**Background**

Delivery and removal firms carry safes, copiers and boilers into buildings without lifts. By hand this takes four people and injures some of them. They need a battery-driven, walk-behind load carrier that climbs stairs under the control of one person. The firms own their fleets, keep each machine for years and repair it in their own workshops. It is a middle-priced product: cost matters, but less than a machine that stands idle.

**Goals**

- Carry 420 kg, on level floors and on stairs. Full loads are dense pieces up to 480 mm deep and at least 600 mm tall. Longer, lighter loads also occur.
- Climb flights of up to 35° with steps up to 190 mm high, at 20 steps a minute or more.
- Keep the load upright on the flight, and let it down gently at the top landing.
- Offer a load surface of at least 700 x 450 mm, no more than 180 mm above the floor.
- Climb 30 floors of 18 steps at full load on one charge, up to four of them in one go.
- Hold the load on the stairs when power fails or the operator stops it.

**Constraints**

- Width up to 600 mm. Length up to 1,350 mm, ready for use or folded.
- Folded height up to 500 mm, to lie under a van's shelf.
- Mass up to 90 kg without load.
- On level floors one person moves the full load with a push of no more than 300 N. The handle adjusts by at least 150 mm.
- 24 V supply.
- Use in rain and building dust.
- Wear parts are changed with ordinary hand tools.
- 300 machines a year. The maker is a small sheet-metal and machine shop, and this volume pays for no moulds or press dies.

The designer's answer:

## What the stairs ask of the tracks

1. **Load cases.** I set the machine at 71 kg, so the gross weight is 491 kg, or 4.8 kN. With friction of 0.3 assumed between tracks and rails, a 35° flight asks for 4.8 x (0.574 + 0.3 x 0.819) = 3.9 kN of pull. Steps of 190 mm at 35° put the noses 190/sin 35° = 331 mm apart.

2. **A long, straight lower run.** It measures 779 mm between wheel axes. Two step pitches are 662 mm, so it always rests on at least two noses. Stepping wheels would make a shorter machine, but they put all 4.8 kN on one step edge and lift the load in jerks.

3. **An upswept end that climbs first.** It rises at 35° for 241 mm, which puts the sprocket's axis 200 mm above the floor, higher than a 190 mm step. A straight track's axis would lie at 62 mm, and the track would push against the riser.

4. **Upper run held down.** Running straight from sprocket to idler, it would pass about 150 mm above the idler's axis at the deck's rear end, where the load face lies at 80. A 56 mm roller on the deck's pivot line holds it down. The roller's four pockets take the track's lugs.

5. **Frames.** Each track runs between two S355 plates, 2.66 mm thick and 48 mm apart. With one side's 2.4 kN midway between noses 662 mm apart, the pair sees about 51 MPa. The lower run slides on grooved HDPE rails, which support it at any nose; a row of small rollers would leave gaps and add bearings.

## Power to climb, and to stand still

6. **One gearmotor for each track.** Steering then needs no differential or clutches. The pull is 1.97 kN a side at a cord radius of 49.9 mm, or 98 N m. A 600 W motor gives 1.9 N m at 3,000 rpm; through 100:1 at 60% that is about 110 N m rated. The 20 mm shaft of 42CrMo4 then sees 16 x 110,000/(π x 20³) = 70 MPa of shear, keyways left aside.

7. **Holding.** Without friction, gravity asks for 69 N m a side. The worm gear locks at rest, and a spring-applied 1 N m brake on the motor holds 100 N m through the ratio.

## Keeping the load upright

8. **A tilting deck.** On a fixed deck a load centre 300 mm up would move 300 x sin 35° = 172 mm downhill. The deck tilts 45°: 35 to level it, 10 to lean the load back.

9. **One tilt actuator, pushing at the deck's front edge.** Its shortest arm is 149 mm, with the deck closed. The worst case, with no help from the castors, is 420 kg in the middle of the deck, 444 mm from the pivot: 1,831 N m, or 12.3 kN, plus 0.4 kN for the deck itself. The actuator is rated 13 kN and uses 232 of its 250 mm stroke. Its cross tube is 38.1 x 7.94 mm: at the 16.3 kN current limit it sees 322 MPa even if its ends were free, within S355's yield; weld fatigue is left out.

10. **Aluminium deck.** The 4.76 mm sheet weighs about 6.4 kg with its folds; steel of equal stiffness weighs twice that. Two box stringers carry it. Alone they would see 111 MPa under the middle load; welded to the plate, about 75.

11. **The load is weighed.** A level deck is not enough for every load. Two actuator pins are 20 kN load pins, and an inclination sensor sits under the deck. The controller refuses a load whose plumb line, shared with the machine, would come within 30 mm of the lowest nose.

## The tip at the landing

12. **Two legs swing down and catch the machine.** One 12 kN actuator turns both. At the least favourable angle it holds 12 x 72/200 = 4.3 kN at the wheels, and the tracks carry the rest. It uses 98 of its 100 mm stroke.

## Floors, doors and vans

13. **Castors under the deck.** With the deck closed they reach 12.6 mm below the lugs and carry everything. Opening the deck by about 6° sets the tracks down. With a full load 480 mm deep against the heel, each rear castor takes about 177 kg. A full load less than about 360 mm deep would overload 200 kg castors there, so the rear ones have polyamide wheels and are rated 350 kg. Even under a very thin load the two carry no more than the gross 491 kg, or 246 kg each; they stand 194 mm apart, so a load 30 mm off the middle adds 420 x 30/194 = 65 kg to one, which makes 311 kg. Larger wheels would raise the deck. Rolling resistance of 3% asks for a push of 145 N. The front castors' 24 mm trail keeps them clear of the tie bar and the tension blocks.

14. **Folding upright.** Steel posts turn on M10 bolts and latch by two spring plungers. The handle slides in the posts and locks in three places, 99 mm apart.

## Supply, stop and cables

15. **Lithium battery, 24 V 40 Ah, on the upright.** It lifts off after a key turn. Lead-acid of the same energy weighs some 27 kg and would break the mass limit.

16. **Stop.** The hand unit's stop key drops the contactor, which cuts all four drives, and closes the brakes.

17. **Leads.** The 2 x 10 mm² supply lead is clipped behind the heel, and a free loop beyond the clip takes the tilt. The tilt actuator's lead turns back beside its tube. Leads from the deck, legs and sensors enter the electrics tray through a split frame, with their plugs on.

## Making, at 300 a year

- Plates, deck, covers and cases: laser-cut, the larger sheets brushed at the edges, and folded where needed.
- Cross tubes, posts, stringers and pads: sawn from stock. Frames are welded.
- Shafts, pins and wheels: turned. Sprockets: turned, then milled. Tension blocks: milled.
- Bearing seats and pivot holes: bored or reamed in line after welding, since welding pulls the plates.
- Bought: tracks, gearmotors, brakes, actuators, load pins, castors, drivers, cells, hand unit, sensors.

## Assembly and service

1. Weld and bore the chassis. Weld the legs, deck and upright.
2. Fit wheels, rails, sprockets and gearmotors, then the legs.
3. Work on the slack tracks, press in the hold-down rollers, push their sleeves through, then tension.
4. Fit tie bar, sensors and covers.
5. Pin the tilt actuator at its foot, then pin on the deck, the actuator's head and the leg actuator.
6. Wire the tray and close the housing.
7. Fit upright, hand unit and battery. Calibrate the load pins.

Screws without a locking nut get thread locker. With the track off, the rails come off with countersunk screws. The bearings are standard sizes, but pressed in. A track change needs the deck taken off first; that comes of putting roller and pivot on one axis. Whether the buyer accepts the standstill is open.

## Check against the brief

- **420 kg on level floors:** met by calculation with the load against the heel, where a rear castor takes up to 311 of its 350 kg. For the tilt actuator, 12.7 of 13 kN is a thin margin, without pin friction: measure the thrust, or strengthen actuator and cross tube.
- **420 kg on stairs:** to be tested. By estimate it holds with the centre 240 mm ahead of the heel and at least 300 mm up.
- **Longer loads:** restricted. A load as long as the deck is limited to roughly 45 to 65 kg on stairs. Does the buyer take heavier ones of that length upstairs?
- **35°, 190 mm steps:** not shown. With 80 kg of parts it takes 100 of 110 N m, on assumed friction and efficiency; both must be measured, or stronger gearmotors fitted.
- **20 steps a minute:** met while climbing, 28. Levelling the deck first takes 34 s; with it, 18 steps make 15 a minute. Does the buyer count it in?
- **Load upright, gentle landing:** to be tested.
- **Load surface and height:** met, 775 x 514 mm at 155 mm.
- **30 floors a charge:** met by calculation, with a new battery. 77 A for 38 s is 0.81 Ah; tilting the deck up and back and moving the legs adds about 0.4, so 33 floors. Thirty take 36 Ah, so a battery that has lost a tenth misses; the real current has to be measured, or the pack enlarged.
- **Four floors in one go:** to be tested. The housing has no vents, and the drivers cut back when a reducer passes 85 °C.
- **Holding without power:** met by calculation, 100 N m of brake against 69 a side; grip on wet noses is to be tested.
- **Width:** met, 533 mm over the sensor brackets.
- **Length:** met, 1,125 mm; about 1,200 folded.
- **Folded height:** met, about 410 mm.
- **Mass:** 71 kg specified. The parts may add up to about 80, still under 90; to be weighed.
- **Push and handle:** 145 N by estimate once rolling, the starting push to be measured; 198 mm of adjustment, met.
- **24 V:** met, battery and drives alike.
- **Rain and dust:** to be tested. The reducers have lip seals; the battery lid has foam strips along all four edges, since water let in at the sides could short the cells.
- **Hand tools:** missed for the bearings, which need a puller or press. Spare track wheels and hold-down rollers therefore come with theirs fitted; for the drive shafts, fits have to be worked out that part by hand and still keep the inner rings from creeping on the turning shaft. The pressed leg and pivot bushes need a way out too. Working a track over the outer plate, which a rail change needs too, is to be tested.
- **Middle price:** not costed; due before release.
- **No moulds:** the made parts need none; whether a supplier already moulds this track has to be asked.
- **Years of use:** not shown. Fatigue of shafts and welds, softened aluminium included, has to be worked out, and track and rail wear tested.

## Drive bearings that need a press

The model below doesn't have fits that part by hand. No machine may go to a customer until the drive bearings are put right.

design.py (build123d, millimetres) builds the pieces and their assembly, and ends with product, the parts list, where each made piece names the folder of its shop programs. Its other words: bodies: what moves as one, the first standing still; joins: how the copies of a body hold; joints: a tree, each at 0 in the pose drawn; stops: copies that meet at the end of a range; loops: pins that close a linkage; couples: gears, screws, belts and cables; rolls: how it runs on the floor; springs: their two ends; cables: drawn only; order: each copy with the way it comes from, and how far; show: about six seconds of the product at work; along: threaded on before the wire is fixed; carries: the load of its use; yearly: how many are made in a year; spec: the ratings, loads, sizes and flows of such a product; drives: what moves each axis; tools: tool points with their payload. Part 1 of 5:

FILE: design.py
"""Tracked stair-climbing load carrier, 420 kg, 24 V."""
import math

from build123d import *


# Chassis sizes are (x, u, v): across, back along the lower run from the middle of the side plates' nose, and up.
# Upsweep sizes are (x, s, n) from the bend roller; deck and upright sizes are (x, u, v) from the deck pivot.
SIDES = (1, -1)  # right, left
LOW = (Align.CENTER, Align.CENTER, Align.MIN)
HIGH = (Align.CENTER, Align.CENTER, Align.MAX)
FLIP = Rot(180, 0, 0)
COARSE = {3: 0.5, 4: 0.7, 5: 0.8, 6: 1, 8: 1.25, 10: 1.5, 12: 1.75}  # pitches, ISO 261
CLEAR = {3: 3.4, 4: 4.5, 5: 5.5, 6: 6.6, 8: 9}  # clearance holes, ISO 273
CLINCH = {3: (4.2, 6.3, 1.5), 4: (5.4, 7.9, 2), 5: (6.4, 8.7, 2)}  # hole, body and height of self-clinching nuts
FINE_EDGE, BOLD_EDGE, REAM_STOCK, BORE_STOCK, TIGHT, SLIP = 0.3, 0.6, 0.5, 3, 0.02, 0.02
RELIEF = 0.5  # from a fold to the cut beside it, where two folds meet

PITCH = 14.8
TILT, TILT_MOST = 28, 45
LEG_MOST = 77
PAYLOAD, LOAD_CENTRE = 420, 240  # kg, standing against the heel, with its centre that far ahead of it
HANDLE_TRAVEL, HANDLE_STEP = 200, 99

# Track frames
TRACK_X, GAP, PLATE_T, PLATE_R = 217, 47.625, 2.66, 45
INNER_X = TRACK_X - GAP / 2 - PLATE_T
OUTER_X = TRACK_X + GAP / 2 + PLATE_T
BEND_U, UPSWEEP_ANGLE, DRIVE_S = 784, 35, 241
PIVOT = (757, 80)
PLATE_TOP, EAR_TOP, EAR_R, PIVOT_EAR_R = 49, 68, 18, 25
PLATE_TURN = 15  # the side plates are drawn askew, as their frame lies on the mill's table
AXLE_SLOT = (-5, 9)  # 10 to tighten the track, 4 to slip it on
RAIL_W, RAIL_T, RAIL_TIP, RAIL_RAMP = 42, 15.875, 1.5, 15  # both ends are ramps of that angle
RAIL_REACH, SPROCKET_REACH = 29, 37  # from a wheel's axis to the rail's tip
TONGUE_W, TONGUE_L, TONGUE_R = 30, 7.5, 8  # the tip lies in the wheel's groove
LONG_RAIL, SHORT_RAIL = (AXLE_SLOT[1] + RAIL_REACH, BEND_U - RAIL_REACH), (RAIL_REACH, DRIVE_S - SPROCKET_REACH)
LONG_RAIL_SCREWS, SHORT_RAIL_SCREWS = ([sum(span) / 2 + k * pitch for k in places] for span, pitch, places in ((LONG_RAIL, 152, range(-2, 3)), (SHORT_RAIL, 35, (-1, 1))))
CARRIER_H, CARRIER_T, CARRIER_BACK = 12.7, 2.28, 2.5  # it ends that far short of its rail
SPACER_D, SPACER_T = 15.875, 2.3
FRONT_TUBE, FRONT_TUBE_D, FRONT_TUBE_T = (436, -7), 38.1, 7.94
REAR_TUBE_SN, REAR_TUBE_D, REAR_TUBE_T = (97, 39), 38.1, 7.94
LUG_T = 6.35

# Tracks and wheels
WHEEL_R, WHEEL_W = 46.5, 37
TRACK_W, TRACK_T, LUG_H, LUGS = 37, 6.4, 9, 48
LUG_ROOT, LUG_TIP, LUG_RIBS, RIB_W = 11.5, 3, 4, 1.1  # half widths of a lug, and the steps on its flanks
TEETH, TOOTH_PITCH, CORD_H, SPROCKET_TEETH = 105, 22.4, 3.2, 14  # the pitch holds at the cords, CORD_H outside the running face
TOOTH_W, TOOTH_H, TOOTH_TIP, TOOTH_R, TOOTH_FLANK, POCKET_PLAY = 31, 5.5, 2, 2.9, 20, 0.3
TRACK_L, SPROCKET_R = TEETH * TOOTH_PITCH, SPROCKET_TEETH * TOOTH_PITCH / math.tau - CORD_H
GROOVE_W, GROOVE_H = TOOTH_W + 1, TOOTH_H  # wheels and rails bear the teeth's tips and the track's margins alike
WHEEL_SPACER_T = 5.2
HOLD_W, HOLD_POCKETS, HOLD_FLOOR, HOLD_POCKET_R, HOLD_FLANK = 44, 4, 2.5, 5, 45
HOLD_R = HOLD_POCKETS * TRACK_L / LUGS / math.tau - TRACK_T + CORD_H  # its pockets have the lugs' pitch at the cords
BLOCK_FRONT, BLOCK_BOLT_U, BLOCK_W, BLOCK_T, BLOCK_POCKET, TENSION_Z = -14.5, 48, 22, 11, 9.5, 4.8
AXLE_END_D, AXLE_END_L, BLOCK_SLOT_W = 12, 9, 12.4
BLOCK_BOSS_D, BLOCK_BOSS_H = 10, 4

# Track drives
SPROCKET_W, SHAFT_D, KEY_W, KEY_DEPTH = TOOTH_W, 20, 6, 3.5
LIGHTENING_D, LIGHTENING_PCD = 16, 55
RING_D, RING_L, RING_FLANGE_D, RING_FLANGE_T = 31, 7, 33, 1
SPROCKET_X, OUTER_SEAT_X = TRACK_X - SPROCKET_W / 2, OUTER_X - 5.5
RING_T = OUTER_SEAT_X - SPROCKET_X - SPROCKET_W
CARRIER_FLANGE_D, CARRIER_FLANGE_T, FLANGE_PCD, SPIGOT_D, PILOT_L = 69, 16, 57, 43, 2
BEARING_X = INNER_X - CARRIER_FLANGE_T
REDUCER_X = BEARING_X + PILOT_L
REDUCER_W, REDUCER_R, REDUCER_L, REDUCER_N, RATIO = 76, 37.5, 101, (-43, 40), 100
REDUCER_SCREWS = [(s, k * 28.5) for s in (-32, -78) for k in SIDES]  # from the drive shaft
MOTOR_X, MOTOR_N, MOTOR_W, MOTOR_L, MOTOR_PCD = REDUCER_X - REDUCER_W / 2, -12, 60, 105, 70
BRAKE_D, BRAKE_L, BRAKE_PCD = 56, 29, 48
SHAFT_X = REDUCER_X - REDUCER_W - 4

# Covers and housing
COVER_T, COVER_PLAY, COVER_H, COVER_LEAN = 1.21, 0.2, 30, -0.35  # the play a side takes two powder coats
COVER_W = GAP + 2 * (PLATE_T + COVER_PLAY + COVER_T)
COVER_X = TRACK_X + COVER_W / 2
COVER_AT, COVER_SCREWS, COVER_L, TAB_R = (6, 44), (0, 368.5, 715.5), 720.5, 7
HOOD_R, HOOD_NOSE_R, HOOD_HOLLOW_R, HOOD_HOLLOW_S, HOOD_END = 70, 32, 36, 88, 62
HOOD_SCREWS_SN = ((143.5, 34), (271.5, 21.5))
CASE_T, CASE_HALF = 1.52, TRACK_X - COVER_W / 2 - 0.3
CASE_TOP, CASE_BOTTOM, CASE_FRONT, CASE_END, CASE_SEAM = 43, -45.5, 124, 281, -25
LID_SKIRT = (12.7, 22)  # down to the splash cover, and to just above the motors
LID_POINTS = ((CASE_FRONT, LID_SKIRT[0]), (CASE_FRONT, CASE_TOP), (253, CASE_TOP), (CASE_END, 22), (CASE_END, CASE_SEAM))
FLOOR_POINTS = ((CASE_END - 1.5, CASE_SEAM - 1.2), (248, CASE_BOTTOM), (15, CASE_BOTTOM))
CASE_SCREWS = ((165, CASE_TOP, 90), (241, CASE_TOP, 90), (CASE_END, -16, 0), (235, CASE_BOTTOM, -90), (160, CASE_BOTTOM, -90))
CASE_SCREW_X, TAB_W, TAB_L, TAB_T = 183, 13.5, 12, 4.76

# Tie bar and sensors
TIE_AT, TIE_W, TIE_SCREWS = (-27, 15), 15.875, ((-17.5, 33.5), (-26, 27.5))
SENSOR_AT, SENSOR_AIM, QUADRANT_R, QUADRANT_SLOT_R = (504, 3), -27, 25, 19.5
BRACKET_T, BRACKET_W, BRACKET_WEB, BRACKET_H, BRACKET_HOOD = 1.52, 54, 8.5, 23, 25
SENSOR_SCREWS, SENSOR_EAR = 37, 6.5
OUTER_LEAD_HOLE, INNER_LEAD_HOLE, GROMMET_HOLE = (516, -11), (496, 24), 8
CLIP_V, CLIP_H, PLATE_CLIPS = 30, 6.6, ((1, 25), (1, 210), (1, 400), (1, 600), (-1, 600))  # side and place
TIE_CLIP = (150, TIE_AT[0], TIE_AT[1] - TIE_W / 2)  # holds the front sensor's lead under the bar, out of the castor's way

# Support legs
LEG_AT, LEG_L, LEG_X, LEG_W, LEG_PLATE_T = (526, 14), 200, 158, 31.75, 3.04
LEG_WHEEL_D, LEG_WHEEL_W = 68, 26
LEG_TUBE_D, LEG_TUBE_T, LEG_WEB_T, LEG_TAPER = 38.1, 7.94, 1.5, 60
STUB_COLLAR, STUB_L, BUSH_D, BUSH_WALL, BUSH_FLANGE, BUSH_SEAT = 3, 18, 23, 1.5, 1.5, 17
STUB_COLLAR_D, STUB_FLATS, STUB_FORK_W, STUB_FORK_V = 30, 26, 44, (-12, 24)
LEG_TUBE_HALF = INNER_X - STUB_COLLAR - BUSH_FLANGE - 0.3
CRANK_L, CRANK_LEAD = 80, 35

# Actuators
TILT_X, LEG_RAM_X = -12, -30
TILT_FOOT, TILT_HEAD = (402, -16), (-792, -28)
LEG_FOOT = (808, 89)
EYE_W, EYE_R, EYE_PIN_D, EYE_PIN_L = 26, 13, 12, 40  # for shoulder screws, ISO 7379
LOAD_PIN_FLAT, LOAD_PIN_HEAD, LOAD_PIN_OUTLET = 5.2, (20, 16), (7, 5)  # its flat from its axis; diameters and lengths

# Deck
DECK_T, DECK_HALF, DECK_FRONT, DECK_REAR = 4.76, 257, -832, -57
DECK_R = 6  # inside radius of the folds
FLANGE_H, LIP_H, LIP_R, HEEL_H, HEEL_R = 32, 65, 25, 64, 35
LIP_BOLT, LIP_BAR_H, LIP_BAR_T, LIP_BAR_CHAMFER = (136, -41), 44.45, 19.05, 4
STRINGER_H, STRINGER_T, CROSS_U, CROSS_W, CROSS_H, CROSS_T = 34.925, 3.175, -210, 50.8, 19.05, 2.3
DECK_CLIPS = ((46, CROSS_U, -DECK_T - CROSS_H), (46, -110, -DECK_T), (-62, CROSS_U, -DECK_T - CROSS_H), (-46, -110, -DECK_T),
              *[(-50, u, -DECK_T) for u in (-720, -560, -400)])
PAD_W, PAD_L, PAD_T = 76.2, 104, 15.875
FRONT_CASTOR, REAR_CASTOR, CASTOR_AXLE_V, TRAIL = (104, -691), (97, -126), -107, 24  # the front wheels pass tie bar, tension blocks and tilt actuator at any swivel
CASTOR_D, CASTOR_W, CASTOR_HOLES = 95, 44, (44, 84)
CASTOR_V = -DECK_T - PAD_T
LEVEL_AT, LEVEL_SCREWS, LEVEL_PAD_W, LEVEL_PAD_T = (-82, -432), 88, 38.1, 7.938
HEEL_CLIP, HEEL_CLIP_LEAN = (72, 36), 30  # holds the supply lead behind the heel, slanting outward as the lead comes
HEEL_CLIP_EAR, HEEL_CLIP_T, CLIP_PAD_W = 15, 1.5, 19.05  # a cube stands it off
CHEEK_T, BOSS_D, BOSS_T = 4.76, 31.75, 4.8

# Upright
POST_X, POST_W, POST_D, POST_T, POST_R = 158.5, 28.575, 50.8, 1.5, 2.5
HINGE, POST_FOOT, POST_TOP = (-18.6, 44), 30, 684
POST_FRONT, POST_BACK, POST_IN = HINGE[0] - POST_D / 2, HINGE[0] + POST_D / 2, POST_X - POST_W / 2
CHEEK_GAP, HINGE_SLEEVE_D, HINGE_WASHER_T = 31.75, 14, 1.2
CHEEK_IN, CHEEK_OUT = POST_X - CHEEK_GAP / 2, POST_X + CHEEK_GAP / 2
BOSS_IN, BOSS_OUT = CHEEK_IN - CHEEK_T - 3, TRACK_X - COVER_W / 2 - BUSH_FLANGE - 0.5
CROSSBAR_H, CROSSBAR_D, CROSSBAR_V, ACCESS_X, ACCESS_L, ACCESS_W = 38.1, 25.4, 664, (-105, 0, 105), 40, 14
PANEL_T, PANEL_FRONT, PANEL_V = 1.52, POST_FRONT + 1.5, (212, 503)
BEAM_D, BEAM_H = 47.625, 28.575
BEAM_U, BEAM_TOP = PANEL_FRONT + PANEL_T + BEAM_D / 2, PANEL_V[0] + BEAM_H
GUIDE_SCREWS_V, GUIDE_FOOT = (579, 616), 568
LATCH_U, SOCKET_FOOT, SOCKET_H, LATCH_V, LATCH_LIFT = POST_BACK + POST_W / 2, 91, 38.1, (130, 186), 13
SOCKET_V = SOCKET_FOOT, SOCKET_FOOT + SOCKET_H
PLUNGER_TIP, PLUNGER_D, PLUNGER_NOSE, PLUNGER_THREAD = 118, 16, 27, 8
PLUNGER_BORE, LATCH_BORE, LATCH_STEM_BORE = 16.5, 50, 11.8
RAMP_L, RAMP_ANGLE = 5, 30  # on the socket's front edge, where the plunger lands
RELEASE_D, RELEASE_BOSS_D, RELEASE_BOSS_H = 19.05, 22, 22
PIN_TIP_X, PIN_TRAVEL, PIN_BODY, PIN_TAIL, KNOB_TURN = 152.5, 7.5, 15, 9, 95
BARREL_FLOOR_X = PIN_TIP_X - PIN_BODY - PIN_TAIL - PIN_TRAVEL
COLLAR_H, COLLAR_W, COLLAR_D, COLLAR_R, COLLAR_EDGE = 16, 30.5, 53, 3.5, 1

# Handle and hand unit
HANDLE_D, HANDLE_T, GRIP_D, HANDLE_BEND_R = 22.225, 1.5, 30, 56
HANDLE_FOOT, HANDLE_KNEE_V, HANDLE_CORNER = 355, 757, (290, 158, 825)
GRIP_V, CLAMP_W = POST_TOP + COLLAR_H, 24
FOLD = 90 + math.degrees(math.asin((HINGE[1] - COLLAR_D / 2) / (GRIP_V - COLLAR_EDGE - HINGE[1])))  # until the collars lie on the deck, over its stringers
STOP_PIN_D, STOP_PIN_L, INDEX_D = 5, 40, 8.6
STOP_PIN_V = GUIDE_FOOT - HANDLE_TRAVEL - STOP_PIN_D / 2
UNIT_X, UNIT_LEAN, SADDLE_Z, CRADLE_T, CRADLE_Y = -25, 22.5, 20, 1.9, (-16, 26)
UNIT_Z, UNIT_TOP, UNIT_SLOPE = SADDLE_Z + CRADLE_T, 60, 20
COIL_TOP, COIL_FOOT, COIL_D, CORD_D, COIL_TURNS = (0, 1317, 656), (20, 1098, 177), 18, 5, 88  # ends as chassis sizes
COIL_SAG, SUPPLY_D, LEAD_D = 30, 13, 7
GLAND_D, GLAND_FLATS, GLAND_H, GLAND_THREAD_L = 20, 25, 27, 8
SADDLE_SCREWS, UNIT_SCREWS = ((8, 0), (-8, 0)), ((16, 21), (-16, 21))

# Battery
BATTERY_HALF, BATTERY_H, BATTERY_D, BATTERY_T, LID_FLANGE = 117, 261, 93, 1.52, 19
HANGER_T, HANGER_V, HANGER_HALF = 2.28, (430, 492), 140
BATTERY_FRONT = PANEL_FRONT + PANEL_T + 0.5 + HANGER_T
BATTERY_TOP = BEAM_TOP + BATTERY_H
BATTERY_SCREWS_V, BATTERY_SCREW_U = (303, 440), BATTERY_FRONT + BATTERY_D - 10
LID_TOP_SCREWS = [(k * 67, BATTERY_SCREW_U) for k in SIDES]
LOCK_AT, LOCK_THROW, KEY_U, LOCK_SCREWS_U = (-91, 478), 8, 6, (-26, -12)
CARRY_U, CARRY_H, CARRY_SCREW_X, GAUGE_AT = 0, 38, 66, (-12, 6)
CHARGE_AT = (20, 456)  # in the left wall
GAUGE_W, GAUGE_D, GAUGE_FLANGE, GAUGE_EAR = 38, 18, 1.5, 25
GAUGE_SCREWS = [(GAUGE_AT[0] + k * GAUGE_EAR, GAUGE_AT[1]) for k in SIDES]
DOCK_SCREW_X, GLAND_PLATE_L, GLAND_PLATE_W, GLAND_PLATE_T, LEAD_HOLE = 20, 52, 30, 4.76, 21
DOCK_SPACER_D, DOCK_SPACER_L, KEY_HOLE = 8, 28, 9  # the gland plate seats on the spacers alone, 0.9 clear of the beam
DOCK_W, DOCK_D, DOCK_H, DOCK_NOSE, DOCK_TAPER, DOCK_ROOM, BLADE_L = 54, 22, 24, 14, 5, 2, 8  # the plug's tapered nose leads the battery onto the blades
FOOT_GUIDE_U, FOOT_GUIDE_W, FOOT_GUIDE_H, FOOT_GUIDE_T, FOOT_GUIDE_LEAD = -5, 12, 36, 4.76, (5, 16)
LID_GAP, SEAL_W, SEAL_T, SEAL_INSET = 1.4, 8, 2, 0.5
PACK_V, PACK_SCREWS = 362, ((80, 290), (-80, 290), (80, 418), (-80, 418))
SOCKET_SCREWS, FUSE_SCREWS = ((33, 258), (-33, 258)), ((60, 258), (100, 258))

# Electrics in the housing
TRAY_T, TRAY_N, TRAY_S, TRAY_TOP, TRAY_SPACER_L, TRAY_SCREWS = 1.9, -40, (26, 251), 40.5, 8, ((152, -2), (198, -2))
TRAY_HALF, TRAY_FACE = REDUCER_X - REDUCER_W - TRAY_SPACER_L, TRAY_N + TRAY_T
ROOF_N, RISER_S, NOTCH_N = 10.5, 126, -9.5
ENTRY_HALF, ENTRY_T, ENTRY_N, ENTRY_NOTCH, ENTRY_SCREW_X = 90, 14, 0, 80, 85
ENTRIES = {"left eye": (-76, 3.5), "level": (-66, 4), "leg pin": (-59.5, 3.5), "legs": (-52, 6), "deck pin": (-41, 3.5),
           "supply": (37, SUPPLY_D), "tilt": (52, LEAD_D), "hand": (62, CORD_D), "front": (69.5, 3.5), "right eye": (76, 3.5)}  # x, diameter
SIDE_NOTCH, SIDE_ENTRIES = (72, 122), {"brake": (78, 6, 3), "phase": (92, -3, 9), "Hall": (106, -2, 4), "heat": (116, -2, 3)}  # s, n, diameter
DRIVER_AT, DRIVER_SCREWS, CONTACTOR_S, CONTACTOR_SCREWS, MINUS_POST_S, MINUS_POST_SCREWS = (57, 107), 134, 64, 52, 106, 30
FUSE_BLOCK_S, FUSE_BLOCK_SCREWS = 149, 54
BOARD_W, BOARD_L, BOARD_R, BOARD_T, BOARD_S, STANDOFF_L = 174, 84, 3, 1.6, 226, 16
BOARD_HOLES = [(k * x, y) for x, y in ((24, -36), (82, -36), (82, 20)) for k in SIDES]
BOARD_N = TRAY_FACE + STANDOFF_L
BOARD_PLUGS = {"power": (0, -35), "tilt": (48, -35), "legs": (-48, -35), "contactor": (-70, -36), "logic": (70, -36), "right brake": (82, -26), "left brake": (-82, -26),
               "right eye": (82, -15), "left eye": (-82, -15), "front": (82, 8), "level": (-82, 8), "right driver": (82, 33), "left driver": (-82, 33), "hand": (66, 36),
               "leg pin": (-59.5, 21), "deck pin": (-44, 21)}


# ---- Geometry that the pieces share

def polar(r, angle, centre=(0, 0)):
    return centre[0] + r * math.cos(math.radians(angle)), centre[1] + r * math.sin(math.radians(angle))


def swing(point, angle, centre=(0, 0)):
    """A point given about centre, turned by angle."""
    return polar(point[1], angle + 90, polar(point[0], angle, centre))


def upsweep(s, n):
    return swing((s, n), UPSWEEP_ANGLE, (BEND_U, 0))


def heading(a, b):
    """Direction of the straight from circle a to circle b; a positive radius is passed anticlockwise."""
    return math.degrees(math.atan2(b[1] - a[1], b[0] - a[0]) + math.asin((a[2] - b[2]) / math.dist(a[:2], b[:2])))


def bearing_to(a, b):
    return heading((*a, 0), (*b, 0))


def wraps(circles):
    """For each circle of a closed loop: itself, the heading on arrival, and the angle of wrap."""
    for before, c, after in zip([circles[-1], *circles], circles, [*circles[1:], circles[0]]):
        way, turn = heading(before, c), heading(c, after) - heading(before, c)
        yield c, way, turn % 360 if c[2] > 0 else -(-turn % 360)


def taut(*circles):
    """The face inside a string drawn tight round circles (x, y, r) and sharp corners (x, y)."""
    stops = [[polar(c[2], way - 90 + f * turn, c) for f in (0, 0.5, 1)] for c, way, turn in wraps([(*c, 0)[:3] for c in circles])]
    edges = []
    for here, ahead in zip(stops, [*stops[1:], stops[0]]):
        if math.dist(here[0], here[1]) > 1e-6:
            edges.append(Edge.make_three_point_arc(*here))
        edges.append(Edge.make_line(here[2], ahead[0]))
    return Face(Wire(edges))


def oblong(w, h, r=0, centre=(0, 0)):
    return taut(*[(centre[0] + j * (w / 2 - r), centre[1] + k * (h / 2 - r), r) for j, k in ((-1, -1), (1, -1), (1, 1), (-1, 1))])


def six_sided(flats):
    return taut(*[polar(flats / math.sqrt(3), a) for a in range(0, 360, 60)])


def corners(points, r):
    """The corner points of an open line as circles of radius r (left turns) or -r (right turns)."""
    out = [(*points[0], 0)]
    for a, b, c in zip(points, points[1:], points[2:]):
        way = bearing_to(a, b)
        turn = (bearing_to(b, c) - way + 180) % 360 - 180
        signed = r(turn) if callable(r) else math.copysign(r, turn)
        out.append((*polar(signed, way + 90, polar(-signed * math.tan(math.radians(turn / 2)), way, b)), signed))
    return [*out, (*points[-1], 0)]


def ribbon(line, t):
    """Section of a sheet that lies t thick to the left of a line of circles."""
    start, end = polar(t, heading(*line[:2]) + 90, line[0]), polar(t, heading(*line[-2:]) + 90, line[-1])
    return taut(*line, end, *[(x, y, t - r) for x, y, r in line[-2:0:-1]], start)


def folded(points, t, r=None):
    """Section of a sheet folded to inside radius r, which lies to the left of the line through points."""
    return ribbon(corners(points, lambda turn: (r or t) + t if turn > 0 else -(r or t)), t)


def stepped(steps, edge, bore=False):
    """Outline (radius, z) of steps (diameter, length) from z = 0, with its corners broken, but for those inside a drilled bore."""
    points, z, way = [], 0, -1 if bore else 1
    for k, (d, length) in enumerate(steps):
        first, last = (min(edge, way * (d - steps[j][0]) / 2) * (not bore or d > 12) if 0 <= j < len(steps) else edge for j in (k - 1, k + 1))
        points += [(d / 2 - way * first, z), (d / 2, z + first)] if first >= edge > 0 else [(d / 2, z)]
        z += length
        points += [(d / 2, z - last), (d / 2 - way * last, z)] if last >= edge > 0 else [(d / 2, z)]
    return points


def turned(outside, inside=(), edge=0.5, start=0):
    """A round piece along z from its outer and inner steps."""
    length = sum(step[1] for step in outside)
    hollow = stepped(inside, edge, True)[::-1] if inside else [(0, length), (0, 0)]
    with BuildPart() as piece:
        with BuildSketch(Plane.XZ.shift_origin((0, 0, start))):
            Polygon(*stepped(outside, edge), *hollow, align=None)
        revolve(axis=Axis.Z)
    return piece.part


def plate(outline, t, *holes):
    """A flat piece on z = 0 with holes (diameter, places)."""
    with BuildPart() as piece:
        with BuildSketch():
            add(outline)
            for d, places in holes:
                with Locations(*places):
                    Circle(d / 2, mode=Mode.SUBTRACT)
        extrude(amount=t)
    return piece.part


def brushed(blank, t, edge=FINE_EDGE, welded=lambda at: False):
    """A sheet, t thick and too large or limp for the tumbler, with its cut edges broken on both faces but for welded seams; with edge 0, as the laser leaves it.
    Brushing is bench work that the head of the laser program calls for, and no machine's step"""
    with BuildPart() as sheet:
        add(blank)
        normals = {}
        for face in sheet.faces():
            for line in face.edges().filter_by(lambda e: abs(e.length - t) > 0.01 and not e.is_closed):
                normals.setdefault(line, []).append(face.normal_at(line @ 0.5))
        if edge:
            chamfer([line for line, (a, b) in normals.items() if a.dot(b) < 0.5 and not welded(line @ 0.5)], edge)
    return sheet.part


def box_tube(w, h, wall, length, r=None):
    """Rectangular tube along z, from z = 0."""
    r = r or wall + 1
    with BuildPart() as tube:
        with BuildSketch():
            RectangleRounded(w, h, r)
            RectangleRounded(w - 2 * wall, h - 2 * wall, r - wall, mode=Mode.SUBTRACT)
        extrude(amount=length)
    return tube.part


def round_tube(d, wall, length):
    return turned([(d, length)], [(d - 2 * wall, length)], 0)


def drilled(start, way, d, depth, point=False):
    """The room that a drill takes, with its 118 degree point if the hole is blind."""
    with BuildPart() as hole:
        with BuildSketch(Plane.XZ):
            Polygon((0, 0), (d / 2, 0), (d / 2, depth), (0, depth + point * 0.3 * d), align=None)
        revolve(axis=Axis.Z)
    return hole.part.moved(Location(Plane(start, z_dir=way)))


def tapped(d, start, end, pitch=None):
    return {"male": False, "d": d, "pitch": pitch or COARSE[d], "from": list(start), "to": list(end)}


def across(x, u=0, v=0, side=1, turn=0, inward=False):
    """Place on that side of the machine, z pointing outward (or inward), x turned up from the lengthwise axis."""
    return Location(Plane((side * x, u, v), (0, *polar(1, turn)), (-side if inward else side, 0, 0)))


def facing(x, u, v, angle):
    """Place with z pointing at that angle in the side view, x across."""
    return Location(Plane((x, u, v), (1, 0, 0), (0, *polar(1, angle))))


def sheet_at(x, t, side, u=0, v=0, turn=0):
    """Place for a flat piece, drawn in the side view, that lies from x to x + t on that side."""
    return across(x if side > 0 else -x - t, u, v, 1, turn)


DRIVE = upsweep(DRIVE_S, 0)
REAR_TUBE = upsweep(*REAR_TUBE_SN)
SPACERS = ((110, 22), (330, 22), (620, 22), upsweep(125, 15))
COVER_HOLES = [swing((u, 0), COVER_LEAN, COVER_AT) for u in COVER_SCREWS]
HOOD_HOLES = [upsweep(*at) for at in HOOD_SCREWS_SN]
QUADRANT_SCREW = polar(-QUADRANT_SLOT_R, SENSOR_AIM, SENSOR_AT)
OUTER_NUTS, INNER_NUTS = [*COVER_HOLES, *HOOD_HOLES, QUADRANT_SCREW], [*COVER_HOLES, *TIE_SCREWS]
FLANGE_SCREWS = [polar(FLANGE_PCD / 2, UPSWEEP_ANGLE + a, DRIVE) for a in range(0, 360, 90)]
REDUCER_BOSSES = [upsweep(DRIVE_S + s, n) for s, n in REDUCER_SCREWS]
MOTOR_SCREWS = [polar(MOTOR_PCD / 2, a) for a in range(45, 360, 90)]
BRAKE_SCREWS = [polar(BRAKE_PCD / 2, a) for a in (90, 210, 330)]


def track_loop(idler, h=0):
    """The wheels that the track runs round, h outside its running face; the hold-down roller bears on its back, between the lugs."""
    return [(idler, 0, WHEEL_R + h), (BEND_U, 0, WHEEL_R + h), (*DRIVE, SPROCKET_R + h), (*PIVOT, h - HOLD_R - TRACK_T)]


def track_legs(idler):
    """Arcs and straights of the cords: circle, heading, wrap, length of the arc, length of the straight after it."""
    loop = track_loop(idler, CORD_H)
    return [(c, way, turn, math.radians(turn) * c[2], math.sqrt(math.dist(c[:2], b[:2]) ** 2 - (c[2] - b[2]) ** 2))
            for (c, way, turn), b in zip(wraps(loop), [*loop[1:], loop[0]])]


IDLER_U = (sum(arc + run for *_, arc, run in track_legs(0)) - TRACK_L) / 2  # where a new track is just taut
LUG_START = TRACK_L - track_legs(IDLER_U)[3][4] - track_legs(IDLER_U)[3][3] / 2


def on_track(s):
    """Point on the running face and heading, s along the cords."""
    s %= TRACK_L
    for c, way, turn, arc, run in track_legs(IDLER_U):
        if s < arc + run:
            way += turn * min(s / arc, 1)
            return polar(max(s - arc, 0), way, polar(c[2] - CORD_H, way - 90, c)), way
        s -= arc + run


def flanked(h, tip, r, flank, root):
    """Outline of a tooth or pocket that is h deep along y, with a flat of half width tip between corners of radius r; it reaches root behind y = 0."""
    foot = tip + r / math.cos(math.radians(flank)) + (h - r + root) * math.tan(math.radians(flank))
    return taut((-foot, -root), (foot, -root), (tip, h - r, r), (-tip, h - r, r))


def tooth(play=0, root=1):
    """An inner tooth, x along the track and y inward from the running face."""
    return flanked(TOOTH_H + play, TOOTH_TIP, TOOTH_R + play, TOOTH_FLANK, root)


def lug_pocket(root=1):
    """Room for a lug in the hold-down roller, y inward from its rim: the lug's tip rests on the floor, and its ribs roll in and out clear of the flanks."""
    return flanked(LUG_H, HOLD_FLOOR, HOLD_POCKET_R, HOLD_FLANK, root)


RIB_PITCH = (LUG_ROOT - LUG_TIP + RIB_W) / LUG_RIBS
LUG_FLANK = [(LUG_ROOT, CORD_H + 1), *[(LUG_ROOT - (k + j) * RIB_PITCH + j * RIB_W, TRACK_T + (k + j) * LUG_H / LUG_RIBS) for k in range(LUG_RIBS) for j in (0, 1)]]
LUG_OUTLINES = [[swing((way * t, -h), on[1], on[0]) for way, flank in ((-1, LUG_FLANK), (1, LUG_FLANK[::-1])) for t, h in flank]
                for on in (on_track(LUG_START + k * TRACK_L / LUGS) for k in range(LUGS))]
TOOTH_PLACES = [on_track(LUG_START + k * TOOTH_PITCH) for k in range(TEETH)]
SPROCKET_TURN = bearing_to(DRIVE, min((at for at, _ in TOOTH_PLACES), key=lambda at: math.dist(at, upsweep(DRIVE_S + SPROCKET_R, 0))))
HOLD_TURN = bearing_to(PIVOT, on_track(LUG_START)[0])

IDLER_Z = -min(swing(p, PITCH)[1] for lug in LUG_OUTLINES for p in lug)
LEG_ANGLE = PITCH + math.degrees(math.asin((IDLER_Z + swing(LEG_AT, PITCH)[1] - LEG_WHEEL_D / 2) / LEG_L))
LEG_AXLE = polar(LEG_L, -LEG_ANGLE, LEG_AT)
CHASSIS = Pos(0, 0, IDLER_Z) * Rot(PITCH, 0, 0)
UPSWEEP = CHASSIS * Pos(0, BEND_U, 0) * Rot(UPSWEEP_ANGLE, 0, 0)
DECK = CHASSIS * Pos(0, *PIVOT) * Rot(-TILT, 0, 0)
HAND = DECK * Pos(UNIT_X, *HANDLE_CORNER[1:]) * Rot(UNIT_LEAN, 0, 0)


def tilt_pin(tilt):
    return swing(TILT_HEAD, -tilt, PIVOT)


def crank_pin(angle):
    return polar(CRANK_L, -angle - CRANK_LEAD, LEG_AT)


TILT_SHUT, TILT_NOW, TILT_OPEN = (math.dist(TILT_FOOT, tilt_pin(a)) for a in (0, TILT, TILT_MOST))
LEG_SHUT, LEG_NOW, LEG_OPEN = (math.dist(LEG_FOOT, crank_pin(a)) for a in (0, LEG_ANGLE, LEG_MOST))


def lever(foot, pin, centre):
    """Arm about centre of an actuator that runs from foot to pin."""
    return abs(swing((centre[0] - foot[0], centre[1] - foot[1]), -bearing_to(foot, pin))[1])


TILT_LINE, LEG_LINE = bearing_to(TILT_FOOT, tilt_pin(TILT)), bearing_to(LEG_FOOT, crank_pin(LEG_ANGLE))
TILT_RAM = CHASSIS * facing(TILT_X, *TILT_FOOT, TILT_LINE)
LEG_RAM = CHASSIS * facing(LEG_RAM_X, *LEG_FOOT, LEG_LINE)


# ---- Chassis

def side_outline(inner):
    with BuildSketch() as outline:
        SlotCenterPoint((BEND_U / 2, 0), (BEND_U, 0), 2 * PLATE_R)
        SlotCenterPoint(upsweep(DRIVE_S / 2, 0), DRIVE, 2 * PLATE_R)
        add(taut((0, 0), (BEND_U, 0), DRIVE, (*upsweep(DRIVE_S - 20, PLATE_TOP - 10), 10), (*upsweep(HOOD_HOLLOW_S, PLATE_TOP + 30), -30), (*PIVOT, PIVOT_EAR_R),
                 (PIVOT[0] - PIVOT_EAR_R - 8, PLATE_TOP + 8, -8), (5 * EAR_R, PLATE_TOP + 8, -8), (3 * EAR_R, EAR_TOP - EAR_R, EAR_R), (EAR_R, EAR_TOP - EAR_R, EAR_R)))
        if inner:
            with Locations(REAR_TUBE):
                Circle(REAR_TUBE_D / 2 + 7)
        with Locations((sum(AXLE_SLOT) / 2, 0)):
            SlotCenterToCenter(AXLE_SLOT[1] - AXLE_SLOT[0], 15.3, mode=Mode.SUBTRACT)
    return outline.sketch


def side_plate(inner, *holes):
    with BuildPart() as side:
        add(plate(side_outline(inner), PLATE_T, *holes), rotation=(0, 0, PLATE_TURN))
    return side.part


def outer_plate(bore):
    """The hole at LEG_AT lets a key reach the leg stub's screw, and lies behind the sensor"""
    return side_plate(False, (CLINCH[4][0], OUTER_NUTS), (CLINCH[5][0], [SENSOR_AT]), (BLOCK_BOSS_D + 0.3, [(BLOCK_BOLT_U, 0)]),
                      (GROMMET_HOLE, [OUTER_LEAD_HOLE]), (10.5, [(BEND_U, 0), LEG_AT]), (SLEEVE_END_D, [PIVOT]), (bore, [DRIVE]))


def inner_plate(bore):
    return side_plate(True, (CLINCH[4][0], INNER_NUTS), (BLOCK_BOSS_D + 0.3, [(BLOCK_BOLT_U, 0), *REDUCER_BOSSES]), (CLINCH[5][0], FLANGE_SCREWS),
                      (GROMMET_HOLE, [INNER_LEAD_HOLE]), (10.5, [(BEND_U, 0), LEG_AT]), (SLEEVE_D, [PIVOT]), (bore, [DRIVE]),
                      (FRONT_TUBE_D + 0.3, [FRONT_TUBE]), (REAR_TUBE_D + 0.3, [REAR_TUBE]))


def make_outer_plate():
    return brushed(outer_plate(RING_D), PLATE_T)


def make_inner_plate():
    return brushed(inner_plate(SPIGOT_D), PLATE_T)


def boss(h):
    """Steps of a boss with an M6 thread, whose spigot is plug-welded in a side plate."""
    return [(14, h), (BLOCK_BOSS_D, PLATE_T - 0.1)], [(6, h + PLATE_T - 0.1)]


BLOCK_BOSS, REDUCER_BOSS = boss(BLOCK_BOSS_H), boss(INNER_X - REDUCER_X)


def make_block_boss():
    return turned(*BLOCK_BOSS, FINE_EDGE)


def make_reducer_boss():
    return turned(*REDUCER_BOSS, FINE_EDGE)


def carrier(span, screws):
    """Channel between the side plates, along z, its back on y = 0; a tongue at each end backs the rail's."""
    half = (span[1] - span[0]) / 2 - CARRIER_BACK
    with BuildPart() as channel:
        extrude(folded([(-GAP / 2, CARRIER_H), (-GAP / 2, 0), (GAP / 2, 0), (GAP / 2, CARRIER_H)], CARRIER_T), half - TONGUE_L, both=True)
        with BuildSketch(Plane.XZ):
            RectangleRounded(TONGUE_W, 2 * half, 2)
        extrude(amount=-CARRIER_T)
        add([drilled((0, 0, u - sum(span) / 2), (0, 1, 0), CLINCH[5][0], CARRIER_T) for u in screws], mode=Mode.SUBTRACT)
    return channel.part


def make_long_carrier():
    return carrier(LONG_RAIL, LONG_RAIL_SCREWS)


def make_short_carrier():
    return carrier(SHORT_RAIL, SHORT_RAIL_SCREWS)


RAIL_SECTION = [(-RAIL_W / 2, 0), (-RAIL_W / 2, -RAIL_T), (-GROOVE_W / 2, -RAIL_T), (-GROOVE_W / 2, GROOVE_H - RAIL_T),
                (GROOVE_W / 2, GROOVE_H - RAIL_T), (GROOVE_W / 2, -RAIL_T), (RAIL_W / 2, -RAIL_T), (RAIL_W / 2, 0)]
RAIL_SINK_D = 14.2  # the heads lie 1.5 under the teeth
RAIL_RAMP_L = (RAIL_T - RAIL_TIP) / math.tan(math.radians(RAIL_RAMP))

def rail(span, screws):
    """Grooved slide rail. Its ramps begin 9 above the teeth's tips, as far as a stair nose can push the track in beside a wheel."""
    half = (span[1] - span[0]) / 2
    with BuildPart() as strip:
        with BuildSketch():
            Polygon(*RAIL_SECTION, align=None)
        extrude(amount=half, both=True)
        with BuildSketch(Plane.YZ):  # ramps
            add([taut((-RAIL_TIP, k * half), (-RAIL_T, k * half), (-RAIL_T, k * (half - RAIL_RAMP_L))) for k in SIDES])
        extrude(amount=RAIL_W / 2, both=True, mode=Mode.SUBTRACT)
        with BuildSketch(Plane.XZ):  # tongues
            with GridLocations(TONGUE_W + 2 * TONGUE_R, 2 * half, 2, 2):
                SlotCenterToCenter(2 * TONGUE_L, 2 * TONGUE_R, rotation=90)
        extrude(amount=RAIL_T, mode=Mode.SUBTRACT)
        with Locations(*[Plane((0, GROOVE_H - RAIL_T, u - sum(span) / 2), z_dir=(0, -1, 0)) for u in screws]):
            CounterSinkHole(CLEAR[5] / 2, RAIL_SINK_D / 2, RAIL_T, 90)
    return strip.part


def make_long_rail():
    return rail(LONG_RAIL, LONG_RAIL_SCREWS)


def make_short_rail():
    return rail(SHORT_RAIL, SHORT_RAIL_SCREWS)


def make_plate_spacer():
    return round_tube(SPACER_D, SPACER_T, GAP)


CROSS_TUBE_L = 2 * (INNER_X + PLATE_T)


def make_front_tube():
    return round_tube(FRONT_TUBE_D, FRONT_TUBE_T, CROSS_TUBE_L)


def make_rear_tube():
    return round_tube(REAR_TUBE_D, REAR_TUBE_T, CROSS_TUBE_L)


def pin_hole(at, load=None):
    """For an actuator's pin; a load pin's has a flat, which keeps its gauges in line with the load's direction."""
    with BuildSketch() as hole:
        Circle(EYE_PIN_D / 2 + 0.15)
        if load is not None:
            with Locations((0, LOAD_PIN_FLAT + 0.15)):
                Rectangle(EYE_PIN_D, EYE_PIN_D, align=(Align.CENTER, Align.MIN), mode=Mode.SUBTRACT)
    return hole.sketch.moved(Pos(*at) * Rot(0, 0, load or 0))


def lug(tube_d, reach, saddle=False, load=None):
    with BuildSketch() as outline:
        add(taut((0, 0, tube_d / 2 + 6.5), (reach, 0, EYE_R + 1)))
        if saddle:
            Rectangle(tube_d, 2 * tube_d, align=(Align.MAX, Align.CENTER), mode=Mode.SUBTRACT)
        add(pin_hole((reach, 0), load), mode=Mode.SUBTRACT)
    return plate(outline.sketch, LUG_T, (tube_d + 0.3, [(0, 0)]))


def make_tilt_lug():
    return lug(FRONT_TUBE_D, math.dist(FRONT_TUBE, TILT_FOOT))


def make_rear_lug():
    """A saddle on the tube, which the actuator presses home; the left motor passes under it."""
    return lug(REAR_TUBE_D, math.dist(REAR_TUBE, LEG_FOOT), saddle=True, load=LEG_LINE - bearing_to(REAR_TUBE, LEG_FOOT))


def make_housing_tab():
    return plate(oblong(TAB_W, TAB_L), TAB_T, (4, [(CASE_SCREW_X - INNER_X + TAB_W / 2, 0)]))


END_SEAT_D, END_SEAT_L = 28 - TIGHT / 2, 7  # for a 6902, K7; 0.5 deeper than the bearing sits, which the shaft places
BEARING_RING = [(RING_D + 1.5 * TIGHT, RING_L), (RING_FLANGE_D, RING_FLANGE_T)], [(25, RING_L + RING_FLANGE_T - END_SEAT_L), (END_SEAT_D, END_SEAT_L)]


def make_bearing_ring():
    return turned(*BEARING_RING, FINE_EDGE)


BEARING_HOUSING = [(CARRIER_FLANGE_D - 2 * SLIP, CARRIER_FLANGE_T), (SPIGOT_D - SLIP, 2.5)], [(42 - TIGHT, 12), (37, CARRIER_FLANGE_T - 9.5)]  # seat of a 6004
FLANGE_SINK_D, FLANGE_SINK = 9, 5.5


def make_bearing_housing():
    """Its spigot sits in the inner plate's bore, and its rim pilots the reducer."""
    with BuildPart() as housing:
        add(turned(*BEARING_HOUSING))
        with Locations(Plane.XY.reverse()):
            with PolarLocations(FLANGE_PCD / 2, 4):
                CounterBoreHole(CLEAR[5] / 2, FLANGE_SINK_D / 2, FLANGE_SINK, CARRIER_FLANGE_T)
    return housing.part


DRIVE_SHAFT = [(SHAFT_D - SLIP, 2.2), (19, 1.3), (SHAFT_D - SLIP, BEARING_X - SHAFT_X - 3.5), (SHAFT_D + TIGHT / 4, 12), (24, SPROCKET_X - BEARING_X - 12),
               (SHAFT_D - SLIP, SPROCKET_W - 0.2), (15 + TIGHT / 4, RING_T + 7.2), (14.3, 1.1), (15 + TIGHT / 4, 1.7)]  # bearing seats k5, grooves to DIN 471
SHAFT_KEYS = ((MOTOR_X - SHAFT_X, 50), (TRACK_X - SHAFT_X, 28))  # middle and length, DIN 6885


def make_drive_shaft():
    with BuildPart() as shaft:
        add(turned(DRIVE_SHAFT, edge=BOLD_EDGE))
        for middle, length in SHAFT_KEYS:
            with BuildSketch(Plane.YZ.offset(SHAFT_D / 2 - KEY_DEPTH)):
                with Locations((0, middle)):
                    SlotOverall(length, KEY_W, rotation=90)
            extrude(amount=KEY_DEPTH, mode=Mode.SUBTRACT)
    return shaft.part


SPROCKET = [(2 * SPROCKET_R, SPROCKET_W)], [(SHAFT_D, SPROCKET_W)]
KEYWAY_TO = SHAFT_D / 2 + 2.8


def make_sprocket():
    with BuildPart() as sprocket:
        add(turned(*SPROCKET))
        with BuildSketch():
            with PolarLocations(SPROCKET_R, SPROCKET_TEETH):
                add(tooth(POCKET_PLAY), rotation=90)
        extrude(amount=SPROCKET_W, mode=Mode.SUBTRACT)
        with PolarLocations(LIGHTENING_PCD / 2, 6, 30):
            Hole(LIGHTENING_D / 2)
        Box(KEYWAY_TO, KEY_W, SPROCKET_W, align=(Align.MIN, Align.CENTER, Align.MIN), mode=Mode.SUBTRACT)
    return sprocket.part


TRACK_WHEEL = ([(2 * WHEEL_R, (WHEEL_W - GROOVE_W) / 2), (2 * (WHEEL_R - GROOVE_H), GROOVE_W), (2 * WHEEL_R, (WHEEL_W - GROOVE_W) / 2)],
               [(32 - TIGHT, 9), (28, WHEEL_W - 18), (32 - TIGHT, 9)])  # seats of two 6002


def make_track_wheel():
    return turned(*TRACK_WHEEL)


IDLER_AXLE = [(AXLE_END_D, AXLE_END_L), (15 - SLIP, GAP + 2 * PLATE_T - 0.2), (AXLE_END_D, AXLE_END_L)]
TENSION_HOLES_Z = [AXLE_END_L + IDLER_AXLE[1][1] / 2 + k * (GAP / 2 + PLATE_T + TENSION_Z) for k in SIDES]


def make_idler_axle():
    with BuildPart() as axle:
        add(turned(IDLER_AXLE))
        add([drilled((-AXLE_END_D / 2, 0, z), (1, 0, 0), 5, AXLE_END_D) for z in TENSION_HOLES_Z], mode=Mode.SUBTRACT)
    return axle.part


BEND_SLEEVE = [(15 - SLIP, GAP - 0.6)], [(10.3, GAP - 0.6)]  # shorter than the stack on it, which the bolt clamps
SPROCKET_SPACER = [(20, RING_T)], [(15.1, RING_T)]
WHEEL_SPACER = [(20, WHEEL_SPACER_T)], [(15.1, WHEEL_SPACER_T)]
BEARING_SPACER = [(20, WHEEL_W - 18)], [(15.1, WHEEL_W - 18)]
PIVOT_D, SLEEVE_D, SLEEVE_END_D, SLEEVE_FLOOR, SLEEVE_SUNK = 20, 25, 20, 10, 0.2
HOLD_ROLLER = [(2 * HOLD_R, HOLD_W)], [(SLEEVE_D + 2 * BUSH_WALL, HOLD_W)]
# The sleeve sits in both side plates and is the roller's axle; the pivot bolt draws the pin onto its floor, and its shoulder onto the outer plate.
HOLD_SLEEVE = ([(SLEEVE_D - 2 * SLIP, PLATE_T + GAP - SLEEVE_SUNK), (SLEEVE_END_D - 2 * SLIP, PLATE_T - SLEEVE_SUNK)],
               [(PIVOT_D, 2 * (PLATE_T - SLEEVE_SUNK) + GAP - SLEEVE_FLOOR), (13, SLEEVE_FLOOR)])
PIN_HEAD_X, PIN_HEAD_FLATS, PIN_LEAD = BOSS_IN - BUSH_FLANGE - 0.3, 24, 1
PIVOT_PIN = [(28, 8), (PIVOT_D - 0.05, OUTER_X - SLEEVE_SUNK - SLEEVE_FLOOR - PIN_HEAD_X)]
PIVOT_THREAD, PIVOT_DRILLED = 28, 34
LEG_STUB = [(STUB_COLLAR_D, STUB_COLLAR), (19.95, STUB_L)], [(10, STUB_COLLAR + STUB_L)]


def make_bend_sleeve():
    return turned(*BEND_SLEEVE)


def make_sprocket_spacer():
    return turned(*SPROCKET_SPACER, 0)


def make_wheel_spacer():
    return turned(*WHEEL_SPACER, 0)


def make_bearing_spacer():
    return turned(*BEARING_SPACER, 0)


def make_hold_down_roller():
    """It meshes with the track's lugs, so that the cords pass it at one radius."""
    with BuildPart() as roller:
        add(turned(*HOLD_ROLLER))
        with BuildSketch():
            with PolarLocations(HOLD_R, HOLD_POCKETS):
                add(lug_pocket(), rotation=90)
        extrude(amount=HOLD_W, mode=Mode.SUBTRACT)
    return roller.part


def make_hold_down_sleeve():
    return turned(*HOLD_SLEEVE)


def two_flats(flats, head):
    """What the mill takes off a round head (diameter, length) that begins at z = 0."""
    with BuildPart() as waste:
        with GridLocations(flats + head[0], 0, 2, 1):
            Box(head[0], head[0], head[1], align=LOW)
    return waste.part


def make_pivot_pin():
    end = (0, 0, sum(step[1] for step in PIVOT_PIN))
    with BuildPart() as pin:
        add(turned(PIVOT_PIN, edge=PIN_LEAD))
        add([drilled(end, (0, 0, -1), 12, PIVOT_THREAD), drilled(end, (0, 0, -1), 10.2, PIVOT_DRILLED, True)], mode=Mode.SUBTRACT)
        add(two_flats(PIN_HEAD_FLATS, PIVOT_PIN[0]), mode=Mode.SUBTRACT)
    return pin.part


def make_leg_stub():
    with BuildPart() as stub:
        add(turned(*LEG_STUB))
        add(two_flats(STUB_FLATS, LEG_STUB[0][0]), mode=Mode.SUBTRACT)
    return stub.part


def make_stub_fork():
    """Takes a leg stub's collar from below: it bears the legs' load, and holds the stub while its screw is tightened."""
    low, high = STUB_FORK_V
    with BuildSketch() as seat:
        SlotCenterPoint((0, low), (0, 0), STUB_COLLAR_D + 0.2)
        Rectangle(STUB_FLATS + 0.2, 2 * STUB_COLLAR_D, mode=Mode.INTERSECT)
    with BuildSketch() as outline:
        add(oblong(STUB_FORK_W, high - low, 4, (0, (low + high) / 2)))
        add(seat.sketch, mode=Mode.SUBTRACT)
    return plate(outline.sketch, PLATE_T)


BLOCK_CORNER_R, BLOCK_SINK_D, BLOCK_SINK = 6, 11, 5.5


def block_outline():
    corner = BLOCK_W / 2 - BLOCK_CORNER_R
    return [(BLOCK_FRONT + BLOCK_CORNER_R, -corner, BLOCK_CORNER_R), (BLOCK_BOLT_U, 0, BLOCK_W / 2), (BLOCK_FRONT + BLOCK_CORNER_R, corner, BLOCK_CORNER_R)]


def make_tension_block():
    with BuildPart() as block:
        add(plate(taut(*block_outline()), BLOCK_T))
        with BuildSketch():
            with Locations((sum(AXLE_SLOT) / 2, 0)):
                SlotCenterToCenter(AXLE_SLOT[1] - AXLE_SLOT[0], BLOCK_SLOT_W)
        extrude(amount=BLOCK_POCKET, mode=Mode.SUBTRACT)
        with Locations((BLOCK_BOLT_U, 0, BLOCK_T)):
            CounterBoreHole(CLEAR[6] / 2, BLOCK_SINK_D / 2, BLOCK_SINK)
        add(drilled((BLOCK_FRONT, 0, TENSION_Z), (1, 0, 0), CLEAR[5], AXLE_SLOT[0] - BLOCK_FRONT), mode=Mode.SUBTRACT)
    return block.part


# ---- Covers

def make_track_cover(edge=FINE_EDGE):
    """Channel over the upper run; the origin lies between its front screws."""
    half, nose, wall_top = COVER_W / 2, 20, COVER_H - 2 * COVER_T - RELIEF
    with BuildPart() as cover:
        extrude(Plane.XZ.offset(-COVER_L) * folded([(half, -TAB_R), (half, COVER_H), (-half, COVER_H), (-half, -TAB_R)], COVER_T), COVER_L + TAB_R, dir=(0, -1, 0))
        with BuildSketch(Plane.YZ):
            add(taut((-TAB_R, 0), (COVER_L, 0), (COVER_L, COVER_H), (nose - TAB_R, COVER_H), (nose - TAB_R, wall_top), (nose - TAB_R - 2, wall_top - nose + 2, nose - 2)))
            with Locations(*[(u, 0) for u in COVER_SCREWS]):
                Circle(TAB_R)
                Circle(CLEAR[4] / 2, mode=Mode.SUBTRACT)
        extrude(amount=half, both=True, mode=Mode.INTERSECT)
    return brushed(cover.part, COVER_T, edge)


def hood_line():
    """Outer face of the upswept cover's roof, from its rear end to its nose."""
    return [(*polar(HOOD_R, HOOD_END, DRIVE), 0), (*DRIVE, HOOD_R), (*upsweep(HOOD_HOLLOW_S, HOOD_R + HOOD_HOLLOW_R), -HOOD_HOLLOW_R),
            (*PIVOT, HOOD_NOSE_R), (PIVOT[0] - HOOD_NOSE_R, PIVOT[1] - 9, 0)]


HOOD_TAB_ROOTS = upsweep(HOOD_SCREWS_SN[0][0] - 4, CASE_TOP + 8), polar(CASE_TOP + 8, HOOD_END + 19, DRIVE)


def hood_side(inner):
    rear, *arcs, nose = hood_line()
    lip = polar(-3, HOOD_END + 90, rear)
    seam, foot = COVER_AT[0] + COVER_L + 0.5, COVER_HOLES[-1][1] + TAB_R / 2
    with BuildSketch() as side:
        add(taut(lip, *arcs, nose, (seam, nose[1]), (seam, foot + TAB_R), (seam + 4, foot), (PIVOT[0] - 10, foot), (PIVOT[0] - 10, foot + 9), (*upsweep(38, CASE_TOP + 30.5), 30),
                 (*DRIVE, -CASE_TOP - 0.5), polar(CASE_TOP + 1, HOOD_END, DRIVE)))
        if inner:
            SlotCenterPoint((PIVOT[0], PIVOT[1] - 25), PIVOT, 21, mode=Mode.SUBTRACT)
            SlotCenterPoint((REAR_TUBE[0], REAR_TUBE[1] - 20), REAR_TUBE, REAR_TUBE_D + 9, mode=Mode.SUBTRACT)
        else:
            for hole, root in zip(HOOD_HOLES, HOOD_TAB_ROOTS):
                add(taut((*hole, TAB_R), (*root, TAB_R + 5)))
            with Locations(*HOOD_HOLES):
                Circle(CLEAR[4] / 2, mode=Mode.SUBTRACT)
            SlotCenterPoint((PIVOT[0], PIVOT[1] - 25), PIVOT, 13, mode=Mode.SUBTRACT)
    return plate(side.sketch, COVER_T)


def make_outer_hood_side(edge=FINE_EDGE):
    return brushed(hood_side(False), COVER_T, edge)


def make_inner_hood_side(edge=FINE_EDGE):
    return brushed(hood_side(True), COVER_T, edge)


def make_hood_roof():
    rear, *rest = hood_line()
    return plate(ribbon([(*polar(-3, HOOD_END + 90, rear), 0), *rest], COVER_T), COVER_W - 2 * COVER_T)


def housing_sheet(points, screws):
    with BuildPart() as sheet:
        extrude(Plane.YZ * folded(points[::-1], CASE_T), CASE_HALF, both=True)
        add([drilled((k * CASE_SCREW_X, s, n), (0, *polar(-1, a)), CLEAR[4], CASE_T) for s, n, a in screws for k in SIDES], mode=Mode.SUBTRACT)
    return sheet.part


def make_housing_lid(edge=FINE_EDGE):
    with BuildPart() as lid:
        add(housing_sheet(LID_POINTS, CASE_SCREWS[:3]))
        with Locations(*[(k * (TRAY_HALF + CASE_HALF) / 2, CASE_FRONT, LID_SKIRT[1]) for k in SIDES]):
            Box(CASE_HALF - TRAY_HALF, 4 * CASE_T, LID_SKIRT[1], align=HIGH, mode=Mode.SUBTRACT)
    return brushed(lid.part, CASE_T, edge)


def make_housing_floor(edge=FINE_EDGE):
    return brushed(housing_sheet(FLOOR_POINTS, CASE_SCREWS[3:]), CASE_T, edge)


TRAY_NUTS = [*[(k * DRIVER_AT[0], DRIVER_AT[1] + j * DRIVER_SCREWS / 2) for k in SIDES for j in SIDES], *[(0, CONTACTOR_S + j * CONTACTOR_SCREWS / 2) for j in SIDES],
             *[(k * MINUS_POST_SCREWS / 2, MINUS_POST_S) for k in SIDES], *[(0, FUSE_BLOCK_S + j * FUSE_BLOCK_SCREWS / 2) for j in SIDES]]
STANDOFFS = [(x, BOARD_S + y) for x, y in BOARD_HOLES]
ENTRY_S = TRAY_S[0] - ENTRY_T
